Pipeline inspection contractors keep asking us for a big camera drone they can order from the catalogue, with spares, and fly from the back of a van. Let's build them a battery-powered six-rotor one. It has to lift 7 kg of camera and gimbal, and hover for 90 minutes with nothing hanging under it. Keep take-off mass under 25 kg with the camera on, because above that our customers face different paperwork. The clearings they fly from are narrow, so 2.6 m at most over the turning blades. If one motor dies under full load, there must still be enough lift to come down under power.

Once packed, the body goes on a van shelf 900 mm long, 750 wide and 650 high, and packing it must take no tools. Batteries get changed by hand too, often in wind. The cameras bolt on with four M3 screws on a 50 mm square and plug into an M12 eight-pin socket. Leave 250 mm of height for them, and keep the rotors' shake out of the picture. Expect 3 g landings on stony ground, and light rain. Nobody should have to stand near it when the rotors start, and the pilot must be able to cut the power by radio even if the autopilot has hung. He also has to see which way it's pointing.

We'd sell about 120 a year, and I'm aiming for €6,000 in parts and labour each. Remember we're a machining and plastics shop: nobody here lays up composites, and there's no money for large moulds.

**Design reasoning**

**What the brief means in numbers**

I enter 15.2 kg ready to fly as the target mass. A tally of the pieces in our own materials comes nearer 16.6 kg, still to be weighed, so I size for that. With the camera it is 23.6 kg, or 232 N. A 3 g landing on two legs puts 23.6 × 9.81 × 3 / 2 = 350 N on each.

**Lift, also with a motor gone**

1. *Rotors: 29 inch propellers on an 800 mm radius.* Neighbouring discs clear each other by 64 mm, and the craft measures 2,336 mm over the tips. With the same gaps, 34 inch propellers would need 2,720 mm. 32 inch ones fit and hover on less power, but take about a tenth more torque at the same thrust. I keep that torque in reserve.
2. *Direct-drive motors, 100 rpm per volt.* Each rotor should give 80 N at 3,700 rpm and 2.3 N m, an estimate to be tested. The 30 A limit allows 2.8 N m. At 44.4 V the no-load speed is 4,440 rpm, which leaves room for losses. Six rotors give 480 N, 2.1 times the loaded weight.
3. *Alternate directions of rotation.* With one motor dead and its opposite idling, two rotors of each hand remain. Each lifts 232 / 4 = 58 N at about 1.7 N m, below the rated 2.0.

**Taking it apart by hand**

4. *Arms that plug in, rather than fold.* Folded down at the same 325 mm radius, an arm would reach 527 mm below its hinge, but the hinge is only 448 mm above the floor. Plug-in arms also make a broken one a catalogue spare.
5. *A long spigot with a cone and a threaded collar.* The rotor bends the joint with 80 N × 475 mm = 38 N m. The spigot enters 55 mm and carries this. The collar draws it into a 15° cone, which takes up the play, and holds it there. A key engages before the contacts touch. It sits on the other side for clockwise arms, so no arm goes in upright at a place of the wrong hand.
6. *Aluminium arm tubes, 36 × 0.8 mm.* At the inner rivet hole 35 N m gives about 50 MPa, before a local rise of about three; 6061-T6 yields near 275. Bought carbon tubes 1 mm thick would save about 0.17 kg over six arms. The cost aim decides against them.
7. *Speed controllers in the pods.* In the body, they would send three heavy phase leads through each coupling. This way two power contacts and three signal contacts are enough.

**Room for 7.6 kg of batteries**

8. *Four packs, two by two in two layers.* They form a block 200 × 160 × 131 mm at the centre, inside a ring frame 266 mm across. All four in one layer, 200 × 320 mm, would not go through that ring, which is 301 mm across its corners.
9. *A frame of flat plates.* Two 1.5 mm 7075 ring plates hold the six sockets between them. Folded braces hang a deck ring below, and two ribs take the camera's load up to it. The laser and the brake make the plates, braces and ribs without moulds.
10. *A rear-hinged hatch with five magnet pairs.* A loose lid would blow away. This one opens by its rim to 95°, and a friction stay is there to hold it.

**A body without lay-up or large injection moulds**

11. *Two vacuum-formed polycarbonate shells, 1.2 mm thick.* At about 630 × 620 mm, an injection mould is out of reach for 120 a year; forming tools can be milled from tooling board. The shells part at the arms' plane, have sloping walls there, and are bonded over strips behind the seam.
12. *Moulded pods.* These are small and number 720 a year, so two small moulds, for PA6-GF30, are worth having. One pair serves white and red arms.

**Still pictures, hard landings**

13. *Four silicone dampers of 5 N/mm.* Under 7 kg they give √(20,000/7)/2π = 8.5 Hz; the rotors hover at 36 to 43 Hz. A washer wider than the hole in the plate catches the camera if a damper tears.
14. *Two splayed legs with skids.* Two of each bracket's four screws go straight into a side socket. The leg is 7075 tube, 15 × 1.2 mm. Below its peg it sees 350 × sin 14° × 370 mm = 31 N m, or 188 MPa in bending, well below yield as long as the load is vertical. Rubber shoes under the legs take the weight; the skids stop tipping.

**Who may start it, and who can stop it**

15. *The tail button only powers the controllers.* The pilot starts the rotors by radio. A separate lead from the receiver to the distribution board opens the same main switch even if the autopilot has hung. The receiver's 5 V comes by the same lead, as a hung autopilot might not pass it on.
16. *Two red front arms and a tail lamp show the heading.*

**Making**

- Shells: formed, routed, painted.
- Hatch, mast, cap, lamp bases, strips, button seat, hinge bracket, catch seats and board rail: sintered PA12, as most of them have faces that follow the curved skin.
- Ring plates, deck ring, belly, avionics, payload and motor plates, propeller washers: laser-cut aluminium.
- Braces, ribs, battery stops: laser-cut and folded 5052, every bend at 1.5 mm inside radius.
- Sockets, spigots, collars, tees: turned 6061, with milled or drilled details. Leg brackets: milled 7075. Gooseneck: laser-cut and milled 7075.
- Arm tubes, legs: sawn and jig-drilled. Skids: sawn.
- Pods: injection moulded. Tee shoes: moulded EPDM.
- Deck: routed phenolic laminate. Lenses: turned acrylic. Pads and sleeves: cut foam.
- Circuit boards: etched and assembled.
- Bought: motors, controllers, propellers, packs, radios, flight controller, satellite module, connectors, dampers, switch and fasteners.

**Assembly and service**

1. Rivet ribs, braces, deck ring and lower ring plate. Screw the sockets to the upper plate, then join the two sets.
2. Bond in the lower shell with its strips, button and tail lamp; screw on the leg brackets through its windows.
3. Fit avionics, deck, battery stops and hinge.
4. Slide in the distribution board and plug in its leads while all is open. They hang in loops, so the board can later come out through the hatch.
5. Feed the mast and side-lamp leads through the upper shell and bond it on. Connect and close them from outside.
6. Build each arm complete and plug it in. Add the legs, payload plate, packs and hatch; fit the propellers last, by hand of rotation.

**Check against the brief**

The model that follows has none of the changes I still ask for here, to the packs, the skids, the legs and the controllers' protection. All hold up its release, and so does the tether trial with a motor out.

- 7 kg payload: to be tested; the estimated thrust is 2.1 times the loaded weight.
- 90 minutes empty: missed in practice. 1.95 kWh / 1.25 kW = 94 minutes, but that leaves the packs flat. Landing with a fifth left gives 75. The packs must hold 1.25 × 1.5 / 0.8 = 2.34 kWh at the same 7.6 kg, or more if the weighed craft hovers on more than the estimated 1.25 kW; whether such cells fit, give the current and suit the cost aim has to be checked.
- Under 25 kg: to be weighed; the higher estimate is 23.6 kg, before the stronger skids and legs.
- 2.6 m over blades: met, 2,336 mm.
- One motor out: to be tested. The lift suffices by the same estimate; control is less sure, as the opposite rotor can only push upward. The flight controller is set to let the heading go then and keep the craft level, which has to be tried on a tether first.
- Van shelf: met, 808 × 664 × 580 mm with the arms off.
- No tools for packing or batteries: met by collars, magnets, straps and plugs. The hatch in wind: the stay's friction has to be worked out against the wind on the open lid, and tested.
- Camera: screw square and M12 socket met. Height met, with 298 mm under the lowest damper screws. Picture: to be tested.
- 3 g landing on stones: missed on the skids and legs. The leg holds a vertical load, but if one stone takes it all under the skid, only 80 mm beyond the tee, 350 N × 80 mm = 28 N m puts 557 MPa on the 8 mm rod, which yields near 500. Sideways scuffing overloads the leg: with friction at half the load, 350 × (sin 14° + 0.5 × cos 14°) × 370 mm = 94 N m, or 566 MPa. The skids must be thicker and the legs stronger: their sizes have to be worked out for scuffing and for a stone anywhere along the skids, together with the tees and leg brackets, and will add mass. Scuffing is then to be tested.
- Light rain: not met yet, and to be tested once the controllers are protected. The hatch has a gasket, but the pods are open at their floor slots and round the motor's bell, so water can reach their controllers. These boards need a protective coating, which isn't specified yet.
- Starting from afar: provided in the wiring; to be tested.
- Radio cut-off: provided in the wiring, with the receiver fed straight from the distribution board; to be tested.
- Heading: visibility to be tested.
- €6,000: not costed; parts and hours have to be priced before release. Formed shells, flat plates, aluminium tubes and only small injection moulds serve it.

One more weak spot: the motor's bell clears the pod's cowl by 1.1 mm at rest. I estimate 0.6 mm at peak thrust in forward flight, and this needs a test.

design.py (build123d, millimetres) builds the pieces and their assembly, and ends with product, the parts list, where each made piece names the folder of its shop programs. Its other words: bodies: what moves as one, the first standing still; joins: how the copies of a body hold; joints: a tree, each at 0 in the pose drawn; holds_by: the pair that keeps a setting, or hand, or load; stops: copies that meet at the end of a range; cables: drawn only; order: each copy with the way it comes from, and how far; show: about six seconds of the product at work; comes_out: pulls right out; in_place: wound, tied or threaded where it sits; yearly: how many are made in a year; spec: the ratings, loads, sizes and flows of such a product; drives: what moves each axis; tools: tool points with their payload; balances: it walks, flies, swims or balances. Part 1 of 3:

FILE: design.py
"""Six-rotor inspection aircraft with plug-in arms. The nose points to -x.

Heights without a suffix are measured from the plane of the arms' axes.
"""
import functools
import math

from build123d import *


# ---------------------------------------------------------------- layout
ROTOR_R = 800
ARM_Z = 448  # plane of the arms above the floor
ARM_ANGLES = [30 + 60 * k for k in range(6)]
ARM_NAMES = ["rear right", "right", "front right", "front left", "left", "rear left"]
RED_ARMS, WHITE_ARMS = [2, 3], [0, 1, 4, 5]
SIDE_ARMS = [1, 4]
SIDE_ANGLES = [60 * k for k in range(6)]  # midway between the arms
GLUE = 0.2  # bond line on the shells

# ---------------------------------------------------------------- fuselage
WALL = 1.2
DRAFT = 0.08  # slope of the shells at their parting
SEAM = 0.15  # bond line between the two shells
STRIP_LAP, STRIP_T, STRIP_RIB, STRIP_END = 15, 2, 6, 26  # strips behind the seam, which end short of each stub
SKIRT = 6  # the skins run on past the parting, where they are trimmed
BELLY = -125  # flat of the belly
# x, spine height, spine half-width, deck height, shoulder y, shoulder height, hull half-width, strake half-span, belly depth
HULL = [
    (-344, 5, 2, 5, 4, 4, 8, 8, 5),
    (-340, 18, 4, 17, 14, 14, 22, 22, 18),
    (-332, 30, 8, 28, 28, 24, 40, 40, 38),
    (-315, 42, 13, 38, 46, 33, 61, 61, 62),
    (-290, 54, 17, 46, 65, 42, 83, 83, 85),
    (-252, 67, 21, 53, 85, 51, 104, 104, 104),
    (-217, 76, 23, 57, 100, 57, 120, 131, 115),
    (-182, 83, 25, 60, 110, 62, 133, 159, 122),
    (-120, 91, 27, 64, 121, 67, 146, 196, -BELLY),
    (-50, 95, 30, 66, 127, 69, 153, 237, -BELLY),
    (0, 94, 32, 66, 128, 68, 154, 260, -BELLY),
    (50, 90, 33, 63, 127, 66, 154, 240, -BELLY),
    (120, 81, 33, 54, 121, 59, 147, 204, -BELLY),  # rear of the belly
    (182, 69, 32, 43, 108, 50, 131, 172, 110),
    (217, 59, 31, 35, 96, 43, 115, 147, 90),
    (238, 49, 29, 27, 83, 37, 100, 114, 74),
    (254, 40, 26, 21, 69, 31, 85, 85, 59),
    (267, 29, 20, 17, 46, 19, 60, 60, 41),
    (278, 16, 9, 12, 20, 11, 29, 29, 19),
    (283, 5, 2, 5, 4, 4, 8, 8, 5),
]
STRAKE_TOP, STRAKE_UNDER = 26, 32  # the strakes' thickness near their edge
FIN_Y, FIN_W, FIN_SWEEP, FIN_FROM, FIN_TO = 76, 20, 10, 180, 250  # the shoulders end in two tail fins
STUB_D, STUB_END = 42, 310.5
STUB_ROOTS = [(222, 250, 23, 278), (215, 245, 22.5, 270), (205, 238, 27, 264)]  # rear, side, front: start, flare from, root radius, flare to

HATCH = [(-195, 0, 300), (-179, 112, 68), (-30, 112, 600), (133, 96, 26), (141, 0, 200)]  # x, y, corner radius
HATCH_LAP, GASKET_INSET, GASKET_T = 9, 2.5, 2  # the foam is 3 thick, and squeezed by a third
HINGE = (158, 61)  # x and height of the concealed hinge
HATCH_OPEN = 95
NECK_IN, NECK_OUT, NECK_W, NECK_HUB, NECK_QUADRANT = 33, 39, 8, 5.8, 20.5  # gooseneck, from its pivot
NECK_PAD, NECK_PAD_L, NECK_SCREWS = (9, 15), 56.5, (-52, -45)  # under the hatch, from the pivot
STAY_R, STAY_SLOT, BOLT_D, BOLT_HOLE = 15, 3.6, 3, 3.1  # the stop bolt runs in a slot of the quadrant
BUSH_D, BUSH_BORE, BUSH_L = 6, 3.2, 5  # stock spacers for M3: of nylon at the stay, of aluminium in the pods
WAVE_WASHER = (7, 3.2, 0.5)  # DIN 137 M3; it presses the nylon pads on the quadrant
HINGE_CHEEK, HINGE_PLAY, HINGE_FOOT, HINGE_FOOT_T, HINGE_SCREW = 4.5, 0.3, (138, 172), 4, (144, 15)
KEEL_X, KEEL_W, INSERT_D, INSERT_L = 20, 3, 4, 6
HATCH_RIB_W, HATCH_RIB_H, HATCH_RIB_PLAY = 2, 12, 2  # a rib inside the opening keeps the hatch's rim down on the gasket
CATCH_D, CATCH_T, CATCH_GAP, MAGNET_D, MAGNET_T = 15, 6, 0.5, 10, 3
# x, y, height of the magnet's face, heading toward the rim, the bonding pad's ends along it, and its depth at the far one
CATCHES = [(-173, 0, 70, 180, 14, 34, CATCH_T), *[(-70, way * 93, 57, way * 90, 12, 54, 23) for way in (1, -1)], *[(114, way * 77, 44, way * 110, 18, 72, 11) for way in (1, -1)]]

MAST = [(214, 34, 41, 20), (221, 56, 33, 15), (229, 76, 26, 12), (238, 95, 23, 11), (245, 111, 23, 11)]  # x, height, half-length, half-width
MAST_WALL, MAST_HOLE_X, MAST_HOLE = 1.6, 226, 12
CAP_X, CAP_SEAM, CAP_HALF_L, CAP_HALF_W = 257, 116, 61, 29
CAP_PLAN = [(-1, 0), (-0.9, 0.5), (-0.6, 0.8), (0, 0.97), (0.6, 1), (0.9, 0.74), (1, 0)]  # in half-lengths and half-widths
CAP_TRAY = [(110, 5), (112.5, 1.2), (CAP_SEAM, 0)]  # height, inset
CAP_DOME = [(CAP_SEAM, 0), (121, 0.7), (126, 4.5), (130, 12), (132, 20)]
GNSS_L, GNSS_W, GNSS_H, GNSS_X, GNSS_POST_D, GNSS_HOLES = 60, 38, 117.5, 266, 5.5, [(25, 14), (-25, -14)]
GNSS_SCREWS = [(GNSS_X + x, y) for x, y in GNSS_HOLES]
CAP_SCREWS, CAP_FLOOR, CAP_POST_D, CAP_PILOT = [(302, 0), (231, 16.5), (231, -16.5)], 112, 8, 1.7

LAMP_Y, LAMP_BASE_D, LAMP_FLOOR, LAMP_RIM = 244, 35, 28.5, 2
LENS_D, LENS_H, LENS_ROUND = 27, 9, 1.5
LAMP_BORE, LAMP_WIRE_HOLE, LENS_WALL, LAMP_BOARD_D, LAMP_BOARD_T = 16, 6, 1.5, 23, 0.8
TAIL_LAMP = (202, -103, 28)  # x, height, tilt
BUTTON_AT, BUTTON_TRAVEL = (258, -50.5, 56), 2.5  # under the tail, facing aft: x, height, tilt
BUTTON_SEAT_D, BUTTON_SEAT_H, BUTTON_PANEL, BUTTON_HOLE = 35, 5, 2.5, 22

# ---------------------------------------------------------------- inner frame
SHEET, BEND_R = 1.5, 1.5
RING_H = 20  # the ring plates lie on the sockets' flats
RING_IN, RING_OUT, RING_WINDOW = 133, 190, (147, 180, 9, 56)  # across flats from the centre; window from, to, and along the side
SEAT_R = (169.5, 204)  # the two screws of each socket
LOCATOR_HOLE, LOCATOR_PLAY, LOCATOR_H, LOCATOR_LEAD = 6, 0.05, 1.2, 0.3  # round each of them a boss enters a reamed hole of the ring plate
SPACER_R, RING_HOLE, RING_HOLE_Y = 178, 22, 36
BRACE_R, BRACE_W, BRACE_RIVET_Y, FLANGE, RIVET_OUT = 130, 36, 11, 16, 9.5
DECK_RING_H, DECK_RING_Y = -80, 120  # underside
BAY = [(60, 86), (28, 106)]  # opening of the deck ring
RIB_X, RIB_TOP_Y, RIB_FOOT_Y, RIB_RIVET_Y = 62, 82, 62, (20, 68)
FLOOR_X, POST_Y, DAMPER_Y, POST_L = 54, 24, 52, 12
DECK_L, DECK_W, DECK_T, DECK_SCREW, RIVET_RECESS = 242, 174, 2.5, (113.5, 34), (8, 1.5)
STOP_FOOT_Y, STOP_TAB_Y, STOP_SCREW = (22, 55), (46, 70), (140.5, 58)  # feet on the deck, tabs on the upper ring plate
STOP_EAR, STOP_LIFT, STOP_ROUND, STOP_NOTCH = 29, 6, 4, (24, 32)  # the lower packs' leads drop into the notch
PAD_W, PAD_T, PAD_GAP, PAD_BEVEL = 20, 6, 5, 60  # foam between stops and packs, which may be 4 longer or 2 wider
BELLY_PLATE, PORT_X, PORT_HOLE = (216, 124), 90, 16.2
AVIONICS_PLATE = (118, 156)  # it spreads the transmitter's heat
PAYLOAD_PLATE, PAYLOAD_T, GIMBAL_SQUARE = (136, 132), 2, 50
DAMPER_D, DAMPER_WAIST, DAMPER_H, DAMPER_LIP, DAMPER_WALL = 22, 14, 20, 3, 2  # 9 Hz under 7 kg, 16 Hz under 2 kg
DAMPER_WASHER = (16, 4.3, 1.2)  # wider than the plate's hole
CLEAR_M3, CLEAR_M4, CLINCH_M3, CLINCH_M4, RIVET_HOLE = 3.4, 4.5, 4.2, 5.4, 3.3  # holes

# ---------------------------------------------------------------- electrics
PACK, PACK_GAP, STRAP_X, STRAP_W, STRAP_T = (200, 80, 65), 0.4, 38, 20, 1.5
MAT = (160, 60, 1)  # keeps the upper packs from sliding
PDB_X, PDB_L, PDB_W, PDB_T, PDB_STANDOFF = -217, 104, 112, 2, 8  # distribution board
PDB_WING_X, PDB_WING_W = 19, 164  # it widens behind, for the battery sockets
PDB_HOLES = [(46, y) for y in (-46, 46)]  # under the hatch opening; the front edge lies in a rail
RAIL_L, RAIL_BACK, RAIL_GRIP, RAIL_H, RAIL_PLAY, RAIL_SCREW_Y = 76, 10, 4, 12, 0.15, 30
XT90_X, XT90_Y, XT90_PITCH, XT90 = 30, (-69, -23, 23, 69), 10.9, (20.8, 10.4)  # 25 between the plugs for a finger
SLACK_X, SLACK_Y, SLACK_RISE, SLACK_APART = -124, 57.5, 11, 6  # the upper packs' leads lie in an S, so that their plugs can be drawn
BRANCH_X, XT60_PITCH, XT60, XT60_BACK, XT60_PLUG_L = (10, -10, -30), 7.2, (15.6, 8.2), 8.4, 16  # sockets of the front, side and rear arms, at both edges
BRANCH_Y = PDB_W / 2 - XT60_BACK
AUX_X, AUX_Y = -43, (14, 0, -14, -28)  # plugs for flight controller, stop circuit, transmitter and payload socket
FC, FC_PAD = (84, 44, 18), (14, 14, 4)
RECEIVER, TRANSMITTER, RADIO_Y = (50, 28, 11), (70, 42, 12), 54
LAMP_BIGHT, MAST_BIGHT = (80, 125, 147), (204, -60, -5)  # slack, by which these leads reach through the upper shell before it is lowered: x, from y, to y; x, y, height
ANTENNA, ANTENNA_X = (30, 12, 1), 100  # on the belly's floor, clear of the metal

# ---------------------------------------------------------------- arm coupling, from the socket's face outward
COUPLING_R = 325
THREAD_D, THREAD_PITCH, THREAD_L = 42, 1.5, 10  # M42 x 1.5
SOCKET_L, SOCKET_D, SOCKET_BORE, SOCKET_SEAT_L, SOCKET_LAND_L, SOCKET_RING_D, SOCKET_RING_W = 160, 32, 29, 68, 27, 43, 9
SOCKET_LAND_D = STUB_D - 2 * (WALL + GLUE)
SOCKET_BAND = (-53, -64)  # a second land, round the spigot's nose
PILOT_D, PILOT_PLAY, PILOT_L, PILOT_BORE = 30, 0.04, 55, 23
PILOT_WAIST_D, PILOT_REAR_L, PILOT_NOSE_L = 29, 24, 1.5  # relieved behind a short nose, so that it can't wedge
CONE_L, CONE_ANGLE, FLANGE_GAP = 6, 15, 0.5  # the collar draws the spigot into a cone, which takes up the play
SPIGOT_FLANGE_D, SPIGOT_SHOULDER, SPIGOT_TAIL_L, SPIGOT_BORE, SPIGOT_RIVET_Z = 39.8, 4.5, 40, 32, 34  # the rivet, from below, clocks the tube
SEAL_Z, SEAL_ROOT, SEAL_W, SEAL_BORE, SEAL_CORD = -9, 27.6, 2, 27, 1.5
LOCK_BORE, LOCK_CORD, LOCK_W, LOCK_RIB = 39, 2, 2.6, 1.4  # a greased O-ring behind the thread brakes the collar
KEY_D, KEY_L, KEY_R, KEY_PRESS, KEY_Z = 4, 6, 13.4, 0.02, (-21, -59.5)  # two radial pins clock the spigot and the receptacle
KEYWAY_W, KEYWAY_R, KEYWAY_END = 4.1, 13.2, -20.5  # it meets its pin 26 before the contacts touch
COLLAR_D, COLLAR_L, COLLAR_CHAMFER = 48, 22, 1.5
COLLAR_LIP, COLLAR_BORE, COLLAR_RELIEF = 3.5, 36.5, 3
FLUTES, FLUTE_D, FLUTE_DEEP, FLUTE_L = 20, 5, 1, 18.5
LEAD_IN, EDGE, RELIEF_D, SPIGOT_CONE = 1, 0.5, 42.7, 4  # chamfers and reliefs
PLUG_D, PLUG_L, PLUG_LUG, CUP_D, CUP_L = 24, 24, 5, 20, 12  # the contacts stand back in a cup
POWER_PIN_X, POWER_PIN_Y, SIGNAL_PIN_Y, CONTACT_FLOAT = 4, 4, -6, 0.1
TUBE_D, TUBE_WALL, TUBE_END = 36, 0.8, 49
TUBE_L = ROTOR_R - TUBE_END - COUPLING_R - SPIGOT_SHOULDER
SPIGOT_TAIL_D = TUBE_D - 2 * TUBE_WALL - 0.3

# ---------------------------------------------------------------- pod and drive
POD = [(47, -28, 10), (51.6, 0, 110), (46.3, 32, 0)]  # radius, height, rounding
POD_NECK_D, POD_NECK_END, POD_FLARE, POD_FLARE_END = 43, 81, 3.5, 53
POD_WALL, POD_PILOT_R = 1.7, 48
POD_POST_R, POD_POST_D, POD_WELL_D, POD_RIB, POD_DRAFT = 35, 13.4, 9.6, 1.2, 0.8
POD_TIE_X, POD_TIE_Y, POD_TIE_L, POD_TIE_H, POD_TIE_ROUND = -40, 22.5, 20, 8, 0.8  # the inner posts' ribs run to the neck's sides, and keep the bell clear of the cowl
POD_WASHER = (9, 3.2, 0.8)  # ISO 7093 M3; the screw clamps it on a metal sleeve
POD_RIVET_X, POD_RIVET_SEAT = -65, 21  # under the neck
TUBE_RIVETS = [SPIGOT_RIVET_Z - SPIGOT_SHOULDER, TUBE_L + TUBE_END + POD_RIVET_X]  # in one line, so that the motor stands upright
MOTOR_H, MOTOR_PLATE_T, MOTOR_PLATE_D, MOTOR_CIRCLE = 18, 4, 46, 36
MOTOR_D, MOTOR_L, MOTOR_COVER_D = 87, 30, 80
STATOR_D, STATOR_Z, STATOR_L, SLOTS, POLES = 81, 7, 10, 36, 42
SHAFT_D, BEARING_D, BEARING_W, BEARING_Z = 15, 24, 5, (1.5, 17)  # 6802
ESC_L, ESC_W, ESC_H, ESC_EAR_Y = 56, 30, -17, 19
PHASE_TURN = (1, 7)  # heights of the phase leads' slack turn, which lets the motor lie beside the pod while they are connected
HUB_D, HUB_T, PROP_PILOT, PROP_SCREW_R, WASHER_D = 26, 8, 4, 6, 20
# radius, leading edge, trailing edge, pitch angle, thickness, rise
BLADE = [
    (5, 11, -11, 0, 7, 0), (20, 11, -11, 1, 7, 0), (36, 11, -12, 7, 7, 1), (54, 14, -17, 14, 6.6, 3),
    (72, 22, -31, 20, 6.2, 5), (88, 27, -45, 22, 5.8, 6), (102, 26, -49, 21, 5.4, 7), (124, 24, -42, 18, 5, 8),
    (160, 21, -32, 14, 4.4, 10), (210, 17, -23, 11, 3.6, 12), (270, 13, -16, 9, 2.8, 15), (330, 10, -10, 7, 2, 17),
    (360, 9, -7, 6, 1.5, 18), (368, 9, 1, 6, 1, 18),
]

# ---------------------------------------------------------------- landing gear
LEG_X, HALF_TRACK, LEG_SPLAY, LEG_D, LEG_WALL = -10, 323, 14, 15, 1.2
SKID_X, SKID_L, SKID_D = -20, 808, 8
SLEEVE_D, SLEEVE_L = 18, 203
SLEEVE_PLUG = 6
TEE_SHOULDER, TEE_SPIGOT_L, TEE_SPIGOT_D, TEE_BORE, TEE_FLOOR, TEE_UNDER = 12, 25, 12.4, 9, 10, 6
TEE_PIN_D, TEE_PIN_L, TEE_PIN_Z = 2.5, 16, 24  # a spring pin sets the skid fore and aft
SHOE_D, SHOE_BORE, SHOE_TOP = 17, 14.6, 8  # rubber stretched over the tee's end, level with the sleeves
BRACKET_T, BRACKET_W, BRACKET_BOSS, BRACKET_H, BRACKET_POCKET = 13, 32, 20, 61, 10
BRACKET_SHOULDER, PEG_D, PEG_L, PEG_SCREW = 20, 12.5, 40, 24  # along the leg, which slides over a peg; its screw from its end, clear of the peg's root
SKID_Z = SLEEVE_D / 2
SPLAY = math.radians(LEG_SPLAY)
LEG_DROP = ARM_Z - RING_H - SHEET - SKID_Z
LEG_TOP_Y = HALF_TRACK - LEG_DROP * math.tan(SPLAY)
LEG_L = round(LEG_DROP / math.cos(SPLAY) - TEE_SHOULDER - BRACKET_SHOULDER, 1)
LEG_HOLE, TEE_CROSS_BORE = 4.2, SKID_D + 0.1
BOSS_SHIFT = 12  # the peg leans outward from its boss
BRACKET_HOLES = [(x, r - LEG_TOP_Y) for x in (LEG_X, -LEG_X) for r in SEAT_R]

# ---------------------------------------------------------------- levels that follow
FLOOR_H = BELLY + WALL
DECK_H = DECK_RING_H + SHEET
PACK_H = DECK_H + DECK_T
AVIONICS_H = FLOOR_H + SHEET + POST_L
RADIO_H = AVIONICS_H + SHEET
FC_H = RADIO_H + FC_PAD[2]
PDB_H = RING_H + PDB_STANDOFF
PACK_LEVELS = [PACK_H, PACK_H + PACK[2] + MAT[2]]
PAYLOAD_H = BELLY - SHEET - DAMPER_LIP - PAYLOAD_T
ON = (Align.CENTER, Align.CENTER, Align.MIN)
UNDER = (Align.CENTER, Align.CENTER, Align.MAX)


# ================================================================ sketches
def polar(r, angle, across=0.0):
    a = math.radians(angle)
    return r * math.cos(a) - across * math.sin(a), r * math.sin(a) + across * math.cos(a)


def corners(x, y):
    return [(i * x, j * y) for i in (1, -1) for j in (1, -1)]


def bends(points, closed=False):
    """For each corner (point, radius): where its arc begins, its middle and its end, and the headings in and out."""
    out = []
    for k in range(len(points)) if closed else range(1, len(points) - 1):
        (a, _), (p, r), (b, _) = points[k - 1], points[k], points[(k + 1) % len(points)]
        u, v = (p - a).normalized(), (b - p).normalized()
        half = math.radians(u.get_angle(v)) / 2
        middle = p + (v - u).normalized() * (r / math.cos(half) - r) if r else p
        out.append((p - u * r * math.tan(half), middle, p + v * r * math.tan(half), u, v))
    return out


def outline(points):
    """A polygon of (x, y) or (x, y, corner radius), anticlockwise whichever way it is given."""
    if sum(a[0] * b[1] - a[1] * b[0] for a, b in zip(points, points[1:] + points[:1])) < 0:
        points = points[::-1]
    arcs, edges = bends([(Vector(p[0], p[1]), p[2] if len(p) > 2 else 0) for p in points], True), []
    for (start, middle, end, _, _), following in zip(arcs, arcs[1:] + arcs[:1]):
        if (end - start).length > 1e-6:
            edges.append(Edge.make_three_point_arc(start, middle, end))
        if (following[0] - end).length > 1e-6:
            edges.append(Edge.make_line(end, following[0]))
    return Face(Wire(edges))


def mirrored(half):
    """The whole outline from its half on the +y side."""
    return half + [(p[0], -p[1], *p[2:]) for p in half[::-1] if p[1]]


def section(points):
    """Half the section of a round piece about z, as (radius, z)."""
    return Plane.XZ * outline(points)


def even(rows, count):
    """Rows on smooth curves through the given ones, closer together toward both ends."""
    steps = [math.hypot(b[0] - a[0], 0.8 * max(abs(v - u) for u, v in zip(a[1:], b[1:]))) for a, b in zip(rows, rows[1:])]
    rates = [[(v - u) / h for u, v in zip(a, b)] for a, b, h in zip(rows, rows[1:], steps)]
    slopes = [rates[0], *([2 * p * q / (p + q) if p * q > 0 else 0 for p, q in zip(a, b)] for a, b in zip(rates, rates[1:])), rates[-1]]
    out = []
    for i in range(count):
        u = i / (count - 1)
        s, k = sum(steps) * (u - 0.8 * math.sin(math.tau * u) / math.tau), 0
        while k < len(steps) - 1 and s > steps[k]:
            s, k = s - steps[k], k + 1
        t, h = s / steps[k], steps[k]
        out.append([(1 + 2 * t) * (1 - t) ** 2 * a + t * (1 - t) ** 2 * h * p + t * t * (3 - 2 * t) * b + t * t * (t - 1) * h * q for a, b, p, q in zip(rows[k], rows[k + 1], slopes[k], slopes[k + 1])])
    return out


# ================================================================ the fuselage's skin
def flank(y0, h0, hull, tip, edge):
    """From the shoulder down to the parting: a plain cheek, which grows into the strake."""
    span = max(tip - hull, 0)
    t = min(span / 50, 1)
    grown, root = t * t * (3 - 2 * t), edge + 0.08 * min(span, 100)
    cheek = [(y0 + (hull - y0) * a, h0 * b) for a, b in ((0.36, 0.82), (0.6, 0.66), (0.76, 0.5), (0.86, 0.35), (0.93, 0.21))]
    strake = [((y0 + hull) / 2, (h0 + root) / 2 + 2), (hull - 3, root + 1), (hull + 0.2 * span, root - 0.01 * span), (tip - 0.2 * span - 14, edge), (tip - 5, edge - 6)]
    return [(a[0] + (b[0] - a[0]) * grown + span * (1 - grown) * k / 4, a[1] + (b[1] - a[1]) * grown) for k, (a, b) in enumerate(zip(cheek, strake))]


def cage(row, side):
    """Control points of one cross-section of the upper (1) or lower (-1) skin."""
    x, spine, spine_w, deck, shoulder_y, shoulder, hull, tip, belly = row
    k = min(hull / 120, 1)
    if side > 0:
        valley = min(1.6 * spine_w, 0.68 * shoulder_y)
        half = [(0.22 * valley, spine), (0.57 * valley, deck + 0.4 * (spine - deck)), (valley, deck), ((valley + shoulder_y) / 2 - 4 * k, (deck + shoulder) / 2), (shoulder_y - 8 * k, shoulder + k), (shoulder_y + 6 * k, 0.95 * shoulder)]
    else:
        half = [(hull * a, belly * b) for a, b in ((0.2, 1), (0.42, 1), (0.6, 1), (0.78, 0.84), (0.89, 0.64))]
    half += flank(*half[-1], hull, tip, STRAKE_TOP if side > 0 else STRAKE_UNDER)
    half += [(max(tip, hull) - DRAFT * h, h) for h in (min(3 * k, half[-1][1] / 2), -2, -SKIRT)]
    swept = FIN_SWEEP * min(max((x - FIN_FROM) / (FIN_TO - FIN_FROM), 0), 1) ** 2
    half = [(x + swept * math.exp(-(((y - FIN_Y) / FIN_W) ** 2)), y, h) for y, h in half]
    return [Vector(x, -y, h) for x, y, h in half[::-1]] + [Vector(p) for p in half]


@functools.cache
def skin(side, out=0.0):
    """All that lies within a surface `out` outside the upper (1) or lower (-1) skin."""
    net, wires = [cage(row, side) for row in even(HULL, 64)], []
    for i, row in enumerate(net):
        before, after, points = net[max(i - 1, 0)], net[min(i + 1, len(net) - 1)], []
        for j, p in enumerate(row):
            across = (row[j + 1] - p if j < len(row) - 1 else p - row[j - 1]).normalized() + (p - row[j - 1] if j else row[1] - p).normalized()
            q = p + (after[j] - before[j]).cross(across).normalized() * (out / math.sqrt(across.length / 2))
            x = q.X if 0 < i < len(net) - 1 else row[0].X + (out if i else -out)
            h = q.Z if 0 < j < len(row) - 1 else -SKIRT
            points.append(Vector(x * (1 - DRAFT * min(h, 20) / 250), q.Y, side * h))
        knots = [0] * 3 + list(range(len(points) - 2)) + [len(points) - 3] * 3
        wires.append(Wire([Edge.make_bspline(points, knots, 3), Edge.make_line(points[-1], points[0])]))
    return Solid.make_loft(wires)


def stub(k, side, out, end):
    """The root of arm k, flared into the hull."""
    start, flare, root_r, straight = STUB_ROOTS[min(k, 5 - k)]
    with BuildPart() as root:
        with BuildSketch(Plane.XZ):
            with BuildLine():
                Polyline((flare, root_r + out), (start - out, root_r - 4 + out), (start - out, 0), (end, 0), (end, STUB_D / 2 + out), (straight, STUB_D / 2 + out))
                TangentArc((straight, STUB_D / 2 + out), (flare, root_r + out), tangent=(-1, 0))
            make_face()
        revolve(axis=Axis.X)
    return Rot(0, 0, ARM_ANGLES[k]) * Rot(90 + 90 * side, 0, 0) * root.part.solid()


@functools.cache
def hull(side, out=0.0, end=STUB_END, past=-SEAM / 2):
    """The skin with its six stubs, cut off `past` beyond the parting."""
    body = skin(side, out).fuse(*[stub(k, side, out, end) for k in range(6)]).solid()
    return body.split(Plane.XY.offset(-side * past), Keep.TOP if side > 0 else Keep.BOTTOM).solid()


def shell_room(side):
    return hull(side, -WALL, STUB_END + 4, SKIRT / 2)


def hatch_outline(inset=0.0):
    rim, points = mirrored(HATCH), []
    for before, (x, y, r), after in zip(rim[-1:] + rim, rim, rim[1:] + rim[:1]):
        u, v = Vector(x - before[0], y - before[1]).normalized(), Vector(after[0] - x, after[1] - y).normalized()
        inward = (v - u).normalized() * (inset / ((u + v).length / 2))
        points.append((x + inward.X, y + inward.Y, r - inset))
    return outline(points)


def over_hatch(inset=0.0):
    return Solid.extrude(Pos(0, 0, 30) * hatch_outline(inset), (0, 0, 80))


def leg_window(side):
    """The opening through which a leg bracket is screwed on from below."""
    return Pos(LEG_X, side * LEG_TOP_Y) * Rot(0, 0, 90 - 90 * side) * bracket_flange(1)


BUTTON_SEAT = Pos(BUTTON_AT[0], 0, BUTTON_AT[1]) * Rot(0, 180 - BUTTON_AT[2], 0)
UPPER_SHELL_HOLES = [(0, LAMP_Y, LAMP_WIRE_HOLE), (0, -LAMP_Y, LAMP_WIRE_HOLE), (MAST_HOLE_X, 0, MAST_HOLE)]
FLOOR_SCREWS = corners(FLOOR_X, POST_Y) + corners(FLOOR_X, DAMPER_Y)
LOWER_SHELL_HOLES = [*[(x, y, CLEAR_M4) for x, y in FLOOR_SCREWS], (-PORT_X, 0, PORT_HOLE), (TAIL_LAMP[0] - 2, 0, LAMP_WIRE_HOLE), (-125, 0, CLEAR_M4)]  # the last one drains


def make_upper_shell():
    with BuildPart() as shell:
        add(hull(1))
        add(shell_room(1), mode=Mode.SUBTRACT)
        add(over_hatch(HATCH_LAP), mode=Mode.SUBTRACT)
        with BuildSketch(Plane.XY.offset(10)):
            for x, y, d in UPPER_SHELL_HOLES:
                with Locations((x, y)):
                    Circle(d / 2)
        extrude(amount=80, mode=Mode.SUBTRACT)
    return shell.part


def make_lower_shell():
    with BuildPart() as shell:
        add(hull(-1))
        add(shell_room(-1), mode=Mode.SUBTRACT)
        with BuildSketch(Plane.XY.offset(-10)):
            add([leg_window(1), leg_window(-1)])
            for x, y, d in LOWER_SHELL_HOLES:
                with Locations((x, y)):
                    Circle(d / 2)
        extrude(amount=BELLY, mode=Mode.SUBTRACT)
        with Locations(BUTTON_SEAT):
            Cylinder(BUTTON_HOLE / 2, 12, mode=Mode.SUBTRACT)
    return shell.part


def seam_strip(angle):
    """Laps both shells from inside, between two stubs: bonded into the lower one first, it guides the upper one home."""
    sector = Rot(0, 0, angle) * Pos(2 * STRIP_END, 0) * outline([(0, 0), polar(COUPLING_R + 50, -30), polar(COUPLING_R + 50, 30)])

    def band(side, start, end, outer, inner):
        with BuildPart() as piece:
            extrude(Pos(0, 0, side * start) * sector, amount=end - start, dir=(0, 0, side))
            add(skin(side, -WALL - GLUE - outer), mode=Mode.INTERSECT)
            add(skin(side, -WALL - GLUE - inner), mode=Mode.SUBTRACT)
        return piece.part

    with BuildPart() as strip:
        add(band(1, -STRIP_T / 2, STRIP_T / 2, 0.3, STRIP_RIB))
        for side in (1, -1):
            add(band(side, GLUE, STRIP_LAP, 0, STRIP_T))
    return strip.part


def left_hand(right):
    with BuildPart() as piece:
        add(right)
        mirror(about=Plane.XZ, mode=Mode.REPLACE)
    return piece.part


def make_tail_strip():
    return seam_strip(SIDE_ANGLES[0])


def make_rear_right_strip():
    return seam_strip(SIDE_ANGLES[1])


def make_front_right_strip():
    return seam_strip(SIDE_ANGLES[2])


def make_nose_strip():
    return seam_strip(SIDE_ANGLES[3])


def make_front_left_strip():
    return left_hand(make_front_right_strip())


def make_rear_left_strip():
    return left_hand(make_rear_right_strip())


def make_button_seat():
    r, hollow, under = BUTTON_SEAT_D / 2, BUTTON_HOLE / 2 + 2, BUTTON_SEAT_H - BUTTON_PANEL
    with BuildPart() as seat:
        revolve(section([(hollow, -6), (r, -6), (r, BUTTON_SEAT_H, 3), (PORT_HOLE / 2, BUTTON_SEAT_H), (PORT_HOLE / 2, under), (hollow, under)]), Axis.Z)
        add(BUTTON_SEAT.inverse() * skin(-1, GLUE), mode=Mode.SUBTRACT)
    return seat.part


def hatch_rib():
    """Behind, it stands as far from the pivot as the gooseneck's bow, and swings clear of the shell's rim."""
    def plan(inset):
        return hatch_outline(HATCH_LAP + inset).split(Plane.YZ.offset(HINGE[0] - NECK_IN - inset), Keep.BOTTOM)

    outer, inner = plan(HATCH_RIB_PLAY), plan(HATCH_RIB_PLAY + HATCH_RIB_W)
    with BuildPart() as rib:
        with BuildSketch(Plane.XY.offset(30)):
            add(outer)
            add(inner, mode=Mode.SUBTRACT)
        extrude(amount=80)
        add(Pos(0, 0, -HATCH_RIB_H) * skin(1, GASKET_T), mode=Mode.SUBTRACT)
        with Locations((HINGE[0], 0, HINGE[1] + NECK_PAD[1])):
            Box(2 * NECK_PAD_L, NECK_W + 2 * HINGE_PLAY, HATCH_RIB_H, align=UNDER, mode=Mode.SUBTRACT)
    return rib.part


def make_hatch():
    pad_h, front, rear = HINGE[1] + NECK_PAD[1], HINGE[0] - NECK_PAD_L, HINGE[0] - NECK_IN + 3
    with BuildPart() as bosses:  # for the magnets and the gooseneck
        with Locations(*[(x, y, h + CATCH_GAP) for x, y, h, *_ in CATCHES]):
            Cylinder(CATCH_D / 2, 25, align=ON)
            Cylinder(MAGNET_D / 2 + 0.2, MAGNET_T, align=ON, mode=Mode.SUBTRACT)
        add(hatch_rib())
        with Locations(((front + rear) / 2, 0, pad_h)):
            Box(rear - front, 32, 15, align=ON)
        extrude(Plane.XZ * outline([(front, pad_h), (front, pad_h + 25), (KEEL_X, pad_h + 25), (KEEL_X, pad_h + 16)]), amount=KEEL_W / 2, both=True)
        add(skin(1, GASKET_T + WALL / 2), mode=Mode.INTERSECT)
    with BuildPart() as hatch:
        add(over_hatch())
        add(skin(1, GASKET_T + WALL), mode=Mode.INTERSECT)
        add(skin(1, GASKET_T), mode=Mode.SUBTRACT)
        add(bosses.part)
        with Locations(*[(HINGE[0] + x, 0, pad_h) for x in NECK_SCREWS]):
            Cylinder(INSERT_D / 2, INSERT_L + 1, align=ON, mode=Mode.SUBTRACT)
    return hatch.part


def make_gasket():
    with BuildPart() as gasket:
        add(over_hatch(GASKET_INSET))
        add(over_hatch(HATCH_LAP - 0.5), mode=Mode.SUBTRACT)
        add(skin(1, GASKET_T), mode=Mode.INTERSECT)
        add(skin(1), mode=Mode.SUBTRACT)
    return gasket.part


def gooseneck_outline():
    """About the pivot: quadrant, arm, bow and pad."""
    level = lambda r, y, way: (way * math.sqrt(r * r - y * y), y)
    under, top = NECK_PAD
    rounded = [((-NECK_HUB + 1, NECK_HUB), 5), (level(NECK_QUADRANT, NECK_HUB, 1), 4), (polar(NECK_QUADRANT, -93), 3), (polar(NECK_OUT, -96), 4), (level(NECK_OUT, under, -1), 2.5),
               ((-NECK_PAD_L, under), 1), ((-NECK_PAD_L, top), 1), (level(NECK_IN, top, -1), 1), (polar(NECK_IN, -110), 3)]
    p = [point for point, _ in rounded]
    with BuildSketch() as plan:
        with BuildLine():
            Polyline(p[8], p[0], p[1])
            RadiusArc(p[1], p[2], NECK_QUADRANT)
            Line(p[2], p[3])
            RadiusArc(p[3], p[4], NECK_OUT)
            Polyline(p[4:8])
            RadiusArc(p[7], p[8], -NECK_IN)
        make_face()
        for point, r in rounded:
            fillet(plan.vertices().sort_by_distance(point)[0], r)
    return plan.face()


def stay_slot():
    """Its far end meets the stop bolt when the hatch is open; its near end leaves the shut hatch to the gasket."""
    spare = math.degrees((STAY_SLOT - BOLT_D) / 2 / STAY_R)
    return SlotArc(CenterArc((0, 0), STAY_R, -90 - spare, HATCH_OPEN), STAY_SLOT).face()


def make_gooseneck():
    plan, slot = gooseneck_outline(), stay_slot()
    with BuildPart() as neck:
        extrude(plan, amount=NECK_W, dir=(0, 0, 1))
        extrude(slot, amount=NECK_W, dir=(0, 0, 1), mode=Mode.SUBTRACT)
        Cylinder(BOLT_HOLE / 2, NECK_W, align=ON, mode=Mode.SUBTRACT)
        with Locations(*[(x, sum(NECK_PAD) / 2, NECK_W / 2) for x in NECK_SCREWS]):
            Cylinder(CLEAR_M3 / 2, NECK_PAD[1], rotation=(90, 0, 0), mode=Mode.SUBTRACT)
    return neck.part


HINGE_BOLTS = [HINGE, (HINGE[0], HINGE[1] - STAY_R)]  # pivot and stop
HINGE_SCREWS = [(HINGE_SCREW[0], way * HINGE_SCREW[1]) for way in (1, -1)]


def make_hinge_bracket():
    (x, h), (front, rear) = HINGE, HINGE_FOOT
    foot, inner, web, top = RING_H + SHEET, NECK_W / 2 + HINGE_PLAY, h - NECK_QUADRANT - 2, h + NECK_IN
    with BuildPart() as bracket:
        with BuildSketch(Plane.XY.offset(foot)):
            with Locations(((front + rear) / 2, 0)):
                RectangleRounded(rear - front, 2 * HINGE_SCREW[1] + 12, 4)
            with Locations(*HINGE_SCREWS):
                Circle(CLEAR_M3 / 2, mode=Mode.SUBTRACT)
        extrude(amount=HINGE_FOOT_T)
        with BuildSketch(Plane.XZ):
            add(outline([(front, foot), (rear, foot), (x + 5, h + 5, 5), (x + 5, top), (front, top)]))
            for place, d in zip(HINGE_BOLTS, (BOLT_HOLE + 0.1, BUSH_D + 0.2)):  # the stay's pads slide in the cheeks
                with Locations(place):
                    Circle(d / 2, mode=Mode.SUBTRACT)
        extrude(amount=inner + HINGE_CHEEK, both=True)
        with BuildSketch(Plane.XZ):  # room for the gooseneck, ahead of a web that ties the cheeks
            add(outline([(front, foot), (x, foot), (x, web), (rear, web), (rear, top), (front, top)]))
        extrude(amount=inner, both=True, mode=Mode.SUBTRACT)
        add(skin(1, -WALL - GLUE), mode=Mode.INTERSECT)  # the cheeks bear the shell's rim against the gasket
    return bracket.part


def catch_seat(x, y, h, heading, near, far, deep):
    """Reaches from under the shell's rim to a magnet of the hatch, and braces the rim on the shoulder."""
    place = Pos(x, y, h) * Rot(0, 0, heading)
    with BuildPart() as seat:
        with BuildSketch(Plane(place).offset(-CATCH_T)):
            Circle(CATCH_D / 2)
            Rectangle(far, CATCH_D, align=(Align.MIN, Align.CENTER))
        extrude(amount=CATCH_T)
        extrude(place * (Plane.XZ * outline([(near, -CATCH_T), (far, -deep), (far, 20), (near, 20)])), amount=CATCH_D / 2, both=True)
        add(skin(1, -WALL - GLUE), mode=Mode.INTERSECT)
        with Locations(place):
            Cylinder(MAGNET_D / 2 + 0.2, MAGNET_T, align=UNDER, mode=Mode.SUBTRACT)
    return seat.part


def make_front_catch_seat():
    return catch_seat(*CATCHES[0])


def make_right_catch_seat():
    return catch_seat(*CATCHES[1])


def make_left_catch_seat():
    return catch_seat(*CATCHES[2])


def make_rear_right_catch_seat():
    return catch_seat(*CATCHES[3])


def make_rear_left_catch_seat():
    return catch_seat(*CATCHES[4])


# ================================================================ mast and lamps
def cap_section(h, inset):
    points = [(CAP_X + x * (CAP_HALF_L - 1.4 * inset), y * (CAP_HALF_W - inset), h) for x, y in mirrored(CAP_PLAN)]
    return Face(Wire([Edge.make_spline(points, periodic=True, parameters=list(range(len(points) + 1)))]))


def mast_section(x, h, a, b):
    return Pos(x, 0, h) * Face(Wire([Edge.make_ellipse(a, b)]))


def make_mast():
    with BuildPart() as room:
        loft([mast_section(x, h + (1.5 if h > 100 else 0), a - 1.3 * MAST_WALL, b - MAST_WALL) for x, h, a, b in MAST])
        add(skin(1, GASKET_T + WALL), mode=Mode.SUBTRACT)
    with BuildPart() as mast:
        loft([mast_section(*row) for row in MAST])
        add(skin(1, GLUE), mode=Mode.SUBTRACT)
        with Locations((MAST_HOLE_X, 0, 48)):  # spigot into the shell
            Cylinder(MAST_HOLE / 2 - 0.3, 14, align=ON)
        loft([cap_section(*row) for row in CAP_TRAY])
        extrude(cap_section(CAP_SEAM, MAST_WALL + 0.3), amount=2, dir=(0, 0, 1))  # lip that centres the cap
        extrude(cap_section(CAP_FLOOR, MAST_WALL + 2), amount=8, dir=(0, 0, 1), mode=Mode.SUBTRACT)
        add(room.part, mode=Mode.SUBTRACT)
        with Locations((MAST_HOLE_X, 0, 45)):
            Cylinder(MAST_HOLE / 2 - 2, 22, align=ON, mode=Mode.SUBTRACT)
        with Locations(*[(x, y, CAP_FLOOR - 0.5) for x, y in GNSS_SCREWS]):
            Cylinder(GNSS_POST_D / 2, GNSS_H - CAP_FLOOR + 0.5, align=ON)
        with Locations(*[(x, y, GNSS_H) for x, y in GNSS_SCREWS]):
            Cylinder(CAP_PILOT / 2, 5.6, align=UNDER, mode=Mode.SUBTRACT)
        with Locations(*[(x, y, CAP_FLOOR) for x, y in CAP_SCREWS]):
            Cylinder(1.25, 3, align=UNDER, mode=Mode.SUBTRACT)
    return mast.part


def make_mast_cap():
    with BuildPart() as posts:
        with Locations(*[(x, y, CAP_FLOOR) for x, y in CAP_SCREWS]):
            Cylinder(CAP_POST_D / 2, 25, align=ON)
            Cylinder(CAP_PILOT / 2, 5.6, align=ON, mode=Mode.SUBTRACT)
        loft([cap_section(h - MAST_WALL / 2 if k else CAP_FLOOR, inset + 0.3) for k, (h, inset) in enumerate(CAP_DOME)], mode=Mode.INTERSECT)
    with BuildPart() as cap:
        loft([cap_section(*row) for row in CAP_DOME])
        loft([cap_section(h - k * MAST_WALL / 4 - (0.5 if k == 0 else 0), inset + MAST_WALL) for k, (h, inset) in enumerate(CAP_DOME)], mode=Mode.SUBTRACT)
        add(posts.part)
    return cap.part


def lamp_cup(depth):
    """Seat of a lens and its board, whose floor is z = 0."""
    return section([(LAMP_BORE / 2, -depth), (LAMP_BASE_D / 2, -depth), (LAMP_BASE_D / 2, LAMP_RIM, 2), (LENS_D / 2 + 0.1, LAMP_RIM), (LENS_D / 2 + 0.1, 0), (LAMP_BORE / 2, 0)])


LAMP_SEAT = Pos(0, LAMP_Y, LAMP_FLOOR)
TAIL_SEAT = Pos(TAIL_LAMP[0], 0, TAIL_LAMP[1]) * Rot(0, 180 - TAIL_LAMP[2], 0)


def make_right_lamp_base():
    with BuildPart() as base:
        revolve(lamp_cup(11), Axis.Z)
        add([LAMP_SEAT.inverse() * body for body in (skin(1, GLUE), stub(SIDE_ARMS[0], 1, GLUE, STUB_END))], mode=Mode.SUBTRACT)
    return base.part


def make_left_lamp_base():
    return left_hand(make_right_lamp_base())


def make_tail_lamp_base():
    with BuildPart() as base:
        revolve(lamp_cup(9), Axis.Z)
        add(TAIL_SEAT.inverse() * skin(-1, GLUE), mode=Mode.SUBTRACT)
    return base.part


def make_lens():
    r = LENS_D / 2
    with BuildPart() as lens:
        revolve(section([(r - LENS_WALL, 0), (r, 0), (r, LENS_H, LENS_ROUND), (0, LENS_H), (0, LENS_H - LENS_WALL), (r - LENS_WALL, LENS_H - LENS_WALL)]), Axis.Z)
    return lens.part


def make_lamp_board():
    with BuildPart() as board:
        Cylinder(LAMP_BOARD_D / 2, LAMP_BOARD_T, align=ON)
    return board.part


# ================================================================ inner frame
SOCKET_SCREWS = [polar(r, a) for a in ARM_ANGLES for r in SEAT_R]
SPACERS = [polar(SPACER_R, a) for a in SIDE_ANGLES]
BRACE_TOP_RIVETS = [polar(BRACE_R + SHEET + RIVET_OUT, a, y) for a in SIDE_ANGLES for y in (-BRACE_RIVET_Y, BRACE_RIVET_Y)]
BRACE_FOOT_RIVETS = [polar(BRACE_R - RIVET_OUT, a, y) for a in SIDE_ANGLES for y in (-BRACE_RIVET_Y, BRACE_RIVET_Y)]
RIB_RIVETS = [p for y in RIB_RIVET_Y for p in corners(RIB_X + SHEET + RIVET_OUT, y)]
BRACKET_NUTS = [(2 * LEG_X, side * r) for side in (1, -1) for r in SEAT_R]
PDB_SCREWS = [(PDB_X + x, y) for x, y in PDB_HOLES]
RAIL_X = PDB_X - PDB_L / 2  # the board's front edge
RAIL_SCREWS = [(RAIL_X - RAIL_BACK / 2, y) for y in (RAIL_SCREW_Y, -RAIL_SCREW_Y)]
GIMBAL_NUTS = corners(GIMBAL_SQUARE / 2, GIMBAL_SQUARE / 2)


def hexagon(apothem, radius):
    return [(*polar(apothem / math.cos(math.pi / 6), a), radius) for a in ARM_ANGLES]


def ring_window(angle, way):
    """Shorter under the hinge and beside the board's standoffs."""
    inner, outer, start, end = RING_WINDOW
    start, end = start + (20 if angle == 0 else 0), end - (34 if angle == 180 else 0)
    return outline([(*polar(r, angle, way * t), 5) for r, t in ((inner, start), (outer, start), (outer, end + 14), (inner, end))])


def make_upper_ring_plate():
    rim, nose, wide = hexagon(RING_OUT, 16), RAIL_X - RAIL_BACK - 1, PDB_W / 2 - 4
    rim[3:3] = [(-RING_OUT, wide, 6), (nose + 25, wide, 10), (nose, RAIL_L / 2 + 2, 6), (nose, -RAIL_L / 2 - 2, 6), (nose + 25, -wide, 10), (-RING_OUT, -wide, 6)]  # tongue under the distribution board
    with BuildPart() as plate:
        with BuildSketch():
            add(outline(rim))
            add(outline(hexagon(RING_IN, 20)), mode=Mode.SUBTRACT)
            add([ring_window(a, way) for a in SIDE_ANGLES for way in (1, -1)], mode=Mode.SUBTRACT)
            with Locations(((RAIL_X - RING_OUT) / 2, 0)):
                RectangleRounded(60, RAIL_L - 4, 8, mode=Mode.SUBTRACT)
            with Locations(*RAIL_SCREWS):
                Circle(BOLT_HOLE / 2 + 0.05, mode=Mode.SUBTRACT)
            with Locations(*SOCKET_SCREWS):
                Circle(LOCATOR_HOLE / 2, mode=Mode.SUBTRACT)
            with Locations(*SPACERS):
                Circle(CLEAR_M4 / 2, mode=Mode.SUBTRACT)
            with Locations(*PDB_SCREWS, *HINGE_SCREWS, *corners(*STOP_SCREW)):
                Circle(CLINCH_M3 / 2, mode=Mode.SUBTRACT)
        extrude(amount=SHEET)
    return plate.part


def make_lower_ring_plate():
    with BuildPart() as plate:
        with BuildSketch():
            add(outline(hexagon(RING_OUT, 16)))
            with Locations(*[(LEG_X, side * (SEAT_R[1] - 6)) for side in (1, -1)]):  # pads for the leg brackets
                RectangleRounded(BRACKET_W + 8, 40, 8)
            add(outline(hexagon(RING_IN, 20)), mode=Mode.SUBTRACT)
            with Locations(*[polar((RING_IN + RING_OUT) / 2, a, way * RING_HOLE_Y) for a in SIDE_ANGLES for way in (1, -1)]):
                Circle(RING_HOLE / 2, mode=Mode.SUBTRACT)
            with Locations(*SOCKET_SCREWS):
                Circle(LOCATOR_HOLE / 2, mode=Mode.SUBTRACT)
            with Locations(*SPACERS):
                Circle(CLEAR_M4 / 2, mode=Mode.SUBTRACT)
            with Locations(*BRACKET_NUTS):
                Circle(CLINCH_M4 / 2, mode=Mode.SUBTRACT)
            with Locations(*BRACE_TOP_RIVETS):
                Circle(RIVET_HOLE / 2, mode=Mode.SUBTRACT)
        extrude(amount=SHEET)
    return plate.part


def z_section(height):
    """A web on x = 0 to SHEET, with its foot toward -x and its top flange toward +x."""
    big = BEND_R + SHEET
    return Plane.XZ * outline([(-FLANGE, 0), (SHEET, 0, big), (SHEET, height - SHEET, BEND_R), (SHEET + FLANGE, height - SHEET), (SHEET + FLANGE, height), (0, height, big), (0, SHEET, BEND_R), (-FLANGE, SHEET)])


BRACE_H = -RING_H - SHEET - DECK_H
BRACE_WINDOWS = [(0, BRACE_H / 2 + z, 22, 17) for z in (-11, 11)]  # y, z, width, height
BRACE_WINDOW_R, RIB_WINDOW_R = 4, 6
RIB_H = DECK_RING_H - FLOOR_H
RIB_WINDOWS = [(y, RIB_H / 2 + 1, w, 26) for y, w in ((-44, 32), (0, 44), (44, 32))]
RIB_SIDE = [(RIB_FOOT_Y, 0), (RIB_FOOT_Y, 5), (RIB_TOP_Y, RIB_H - 9), (RIB_TOP_Y, RIB_H)]
RIB_HOLES = [(x, way * y, d) for way in (1, -1) for x, y, d in [*[(SHEET + RIVET_OUT, y, RIVET_HOLE) for y in RIB_RIVET_Y], (FLOOR_X - RIB_X, POST_Y, CLEAR_M4), (FLOOR_X - RIB_X, DAMPER_Y, CLINCH_M4)]]


def make_wall_brace():
    with BuildPart() as brace:
        extrude(z_section(BRACE_H), amount=BRACE_W / 2, both=True)
        with BuildSketch(Plane.YZ):
            for y, z, w, h in BRACE_WINDOWS:
                with Locations((y, z)):
                    RectangleRounded(w, h, BRACE_WINDOW_R)
        extrude(amount=SHEET, mode=Mode.SUBTRACT)
        with Locations(*[(x, y) for x in (-RIVET_OUT, SHEET + RIVET_OUT) for y in (-BRACE_RIVET_Y, BRACE_RIVET_Y)]):
            Cylinder(RIVET_HOLE / 2, BRACE_H, align=ON, mode=Mode.SUBTRACT)
    return brace.part


def make_floor_rib():
    with BuildPart() as rib:
        extrude(z_section(RIB_H), amount=RIB_TOP_Y, both=True)
        with BuildSketch(Plane.YZ):
            add(outline(RIB_SIDE + [(-y, z) for y, z in RIB_SIDE[::-1]]))
            for y, z, w, h in RIB_WINDOWS:
                with Locations((y, z)):
                    RectangleRounded(w, h, RIB_WINDOW_R, mode=Mode.SUBTRACT)
        extrude(amount=2 * FLANGE, both=True, mode=Mode.INTERSECT)
        for x, y, d in RIB_HOLES:
            with Locations((x, y)):
                Cylinder(d / 2, RIB_H, align=ON, mode=Mode.SUBTRACT)
    return rib.part


def make_deck_ring():
    reach = BRACE_R + SHEET
    side = [(reach, reach * math.tan(math.pi / 6), 12), (2 * reach - DECK_RING_Y * math.tan(math.pi / 3), DECK_RING_Y, 12)]
    with BuildPart() as ring:
        with BuildSketch():
            add(outline(mirrored(side + [(-x, y, r) for x, y, r in side[::-1]])))
            add(outline(mirrored([(x, y, 8) for x, y in BAY] + [(-x, y, 8) for x, y in BAY[::-1]])), mode=Mode.SUBTRACT)
            with GridLocations(2 * 92, 0, 2, 1):
                SlotOverall(140, 18, rotation=90, mode=Mode.SUBTRACT)
            with Locations(*BRACE_FOOT_RIVETS, *RIB_RIVETS):
                Circle(RIVET_HOLE / 2, mode=Mode.SUBTRACT)
            with Locations(*corners(*DECK_SCREW)):
                Circle(CLINCH_M3 / 2, mode=Mode.SUBTRACT)
        extrude(amount=SHEET)
    return ring.part

def make_deck():
    with BuildPart() as deck:
        with BuildSketch():
            RectangleRounded(DECK_L, DECK_W, 22)
            with Locations(*corners(STRAP_X, PACK[1] + 10)):  # notches for the straps
                RectangleRounded(STRAP_W + 6, 20, 3, mode=Mode.SUBTRACT)
            with GridLocations(2 * BRACE_R, 0, 2, 1):  # and for the feet of two braces
                RectangleRounded(2 * FLANGE + 4, BRACE_W + 4, 3, mode=Mode.SUBTRACT)
            with GridLocations(0, 20, 1, 7):
                SlotOverall(104, 9, mode=Mode.SUBTRACT)
            with GridLocations(2 * 90, 20, 2, 7):
                SlotOverall(18, 6, mode=Mode.SUBTRACT)
            with Locations(*corners(*DECK_SCREW)):
                Circle(CLEAR_M3 / 2, mode=Mode.SUBTRACT)
        extrude(amount=DECK_T)
        with Locations(*RIB_RIVETS):  # blind, so that no rivet head meets a cell
            Cylinder(RIVET_RECESS[0] / 2, RIVET_RECESS[1], align=ON, mode=Mode.SUBTRACT)
    return deck.part


STOP_X, STOP_Y = PACK[0] / 2 + PAD_GAP, PACK[1] + PACK_GAP / 2 + PAD_GAP  # inside the web, and inside the ears that flank the packs
STOP_H = RING_H + 2 * SHEET - PACK_H
STOP_TOP = STOP_H - STOP_LIFT  # of web and ears, which reach both layers of packs
STOP_FOOT, STOP_TAB = DECK_L / 2 - STOP_X, STOP_SCREW[0] + 6 - STOP_X
STOP_WINDOWS = [(way * 36, z, 14, 30) for way in (1, -1) for z in (28, 68)]  # y, z, width, height
PAD_Y, PAD_X = sum(STOP_TAB_Y) / 2, PAD_W / 2 + 3 - STOP_EAR


def stop_notch():
    y, floor = STOP_NOTCH
    return outline([(y, floor, 2 * STOP_ROUND), (y, STOP_H + 10), (-y, STOP_H + 10), (-y, floor, 2 * STOP_ROUND)])


def make_battery_stop():
    big = BEND_R + SHEET
    foot = Plane.XZ * outline([(0, 0, big), (STOP_FOOT, 0), (STOP_FOOT, SHEET), (SHEET, SHEET, BEND_R), (SHEET, STOP_LIFT), (0, STOP_LIFT)])
    tab = Plane.XZ * outline([(0, STOP_TOP), (SHEET, STOP_TOP), (SHEET, STOP_H - SHEET, BEND_R), (STOP_TAB, STOP_H - SHEET), (STOP_TAB, STOP_H), (0, STOP_H, big)])
    with BuildPart() as stop:
        with BuildSketch(Plane.XY.offset(STOP_LIFT)):
            add(outline(mirrored([(0, STOP_Y, BEND_R), (-STOP_EAR, STOP_Y), (-STOP_EAR, STOP_Y + SHEET), (SHEET, STOP_Y + SHEET, big)])))
        extrude(amount=STOP_TOP - STOP_LIFT)
        fillet(stop.edges().filter_by(Axis.Y).group_by(Axis.X)[0], STOP_ROUND)
        for way in (1, -1):
            for flange, (inner, outer) in ((foot, STOP_FOOT_Y), (tab, STOP_TAB_Y)):
                extrude(Pos(0, way * inner) * flange, amount=outer - inner, dir=(0, way, 0))
        with BuildSketch(Plane.YZ):
            add(stop_notch())
            for y, z, w, h in STOP_WINDOWS:
                with Locations((y, z)):
                    RectangleRounded(w, h, STOP_ROUND)
        extrude(amount=SHEET, mode=Mode.SUBTRACT)
        with Locations(*[(x - STOP_X, way * y) for x, y in (DECK_SCREW, STOP_SCREW) for way in (1, -1)]):
            Cylinder(CLEAR_M3 / 2, STOP_H, align=ON, mode=Mode.SUBTRACT)
    return stop.part


def make_stop_pad():
    """Its back lies on x = 0; the bevel at its top leads a pack in."""
    length = STOP_TOP - STOP_LIFT
    with BuildPart() as pad:
        extrude(Plane.XZ * outline([(0, 0), (PAD_T, 0), (PAD_T, length - PAD_T * math.tan(math.radians(PAD_BEVEL))), (0, length)]), amount=PAD_W / 2, both=True)
    return pad.part


def make_belly_plate():
    x, y = BELLY_PLATE[0] / 2, BELLY_PLATE[1] / 2
    with BuildPart() as plate:
        with BuildSketch():
            add(outline(mirrored([(RIB_X + 4, y, 12), (-RIB_X - 4, y, 12), (-x, 16, 10)])))
            RectangleRounded(2 * FLOOR_X - 22, 2 * y - 26, 12, mode=Mode.SUBTRACT)
            with Locations(*FLOOR_SCREWS):
                Circle(CLEAR_M4 / 2, mode=Mode.SUBTRACT)
            with Locations((-PORT_X, 0)):
                Circle(PORT_HOLE / 2, mode=Mode.SUBTRACT)
        extrude(amount=SHEET)
    return plate.part


def make_avionics_plate():
    with BuildPart() as plate:
        with BuildSketch():
            RectangleRounded(*AVIONICS_PLATE, 10)
            RectangleRounded(44, 30, 6, mode=Mode.SUBTRACT)
            with Locations(*corners(47, RADIO_Y)):
                SlotOverall(34, 10, rotation=90, mode=Mode.SUBTRACT)
            with Locations(*corners(FLOOR_X, POST_Y)):
                Circle(CLEAR_M4 / 2, mode=Mode.SUBTRACT)
        extrude(amount=SHEET)
    return plate.part


def make_payload_plate():
    x, y = PAYLOAD_PLATE[0] / 2, PAYLOAD_PLATE[1] / 2
    quarter = [(x - 26, 0, 40), (x + 1, y - 18, 10), (x - 2, y + 2, 10), (x - 22, y, 10), (0, y - 26, 40)]
    with BuildPart() as plate:
        with BuildSketch():
            add(outline(mirrored(quarter + [(-a, b, r) for a, b, r in quarter[-2::-1]])))
            Circle(22, mode=Mode.SUBTRACT)
            with Locations(*corners(FLOOR_X, DAMPER_Y)):
                Circle(DAMPER_WAIST / 2, mode=Mode.SUBTRACT)
            with Locations(*GIMBAL_NUTS):  # gimbal mount, 4 x M3
                Circle(CLINCH_M3 / 2, mode=Mode.SUBTRACT)
        extrude(amount=PAYLOAD_T)
    return plate.part


PDB_RIM = mirrored([(PDB_L / 2, PDB_WING_W / 2, 4), (PDB_WING_X, PDB_WING_W / 2, 4), (PDB_WING_X, PDB_W / 2, 1), (-PDB_L / 2, PDB_W / 2, 4)])


def make_distribution_board():
    with BuildPart() as board:
        with BuildSketch():
            add(outline(PDB_RIM))
            with Locations(*PDB_HOLES):
                Circle(1.6, mode=Mode.SUBTRACT)
            with Locations(*[(XT90_X, y) for y in XT90_Y]):  # pins of the battery sockets
                with GridLocations(0, XT90_PITCH, 1, 2):
                    Circle(1.9, mode=Mode.SUBTRACT)
            with Locations(*[(x, way * BRANCH_Y) for x in BRANCH_X for way in (1, -1)]):  # pins of the branch sockets
                with GridLocations(XT60_PITCH, 0, 2, 1):
                    Circle(1.35, mode=Mode.SUBTRACT)
        extrude(amount=PDB_T)
    return board.part


def make_board_rail():
    low, high = PDB_STANDOFF - SHEET - RAIL_PLAY, PDB_STANDOFF - SHEET + PDB_T + RAIL_PLAY
    slot = [(RAIL_GRIP, low - 1), (RAIL_GRIP - 1, low), (-0.5, low), (-0.5, high), (RAIL_GRIP - 1, high), (RAIL_GRIP, high + 1)]
    with BuildPart() as rail:
        extrude(Plane.XZ * outline([(-RAIL_BACK, 0), (RAIL_GRIP, 0), *slot, (RAIL_GRIP, RAIL_H), (-RAIL_BACK, RAIL_H, 2)]), amount=RAIL_L / 2, both=True)
        Box(3 * RAIL_BACK, 2 * RAIL_SCREW_Y - 14, low - 3, align=ON, mode=Mode.SUBTRACT)
        with Locations(*[(x - RAIL_X, y) for x, y in RAIL_SCREWS]):
            Cylinder(1.15, 9, align=ON, mode=Mode.SUBTRACT)
    return rail.part


# ================================================================ arm coupling
SEAT_Z = [r - COUPLING_R for r in SEAT_R]
LOCK_Z = -THREAD_L - LOCK_W  # far side of the lock ring's groove


def cone_r(z):
    return PILOT_D / 2 + (z + CONE_L) * math.tan(math.radians(CONE_ANGLE))


CONE_FOOT = -CONE_L - PILOT_PLAY / 2 / math.tan(math.radians(CONE_ANGLE))  # where the cone meets the spigot's pilot
NOSE_Z = LEAD_IN + PILOT_NOSE_L - PILOT_L
KEYS = [Pos(0, KEY_R, z) * Rot(-90, 0, 0) for z in KEY_Z]  # on +y, with z pointing outward


def keyway(start, end, floor=KEYWAY_R):
    """A round-ended slot along z on the +y side."""
    return Plane.XZ.offset(-floor) * Pos(0, (start + end) / 2) * SlotCenterToCenter(abs(end - start), KEYWAY_W, rotation=90).face()
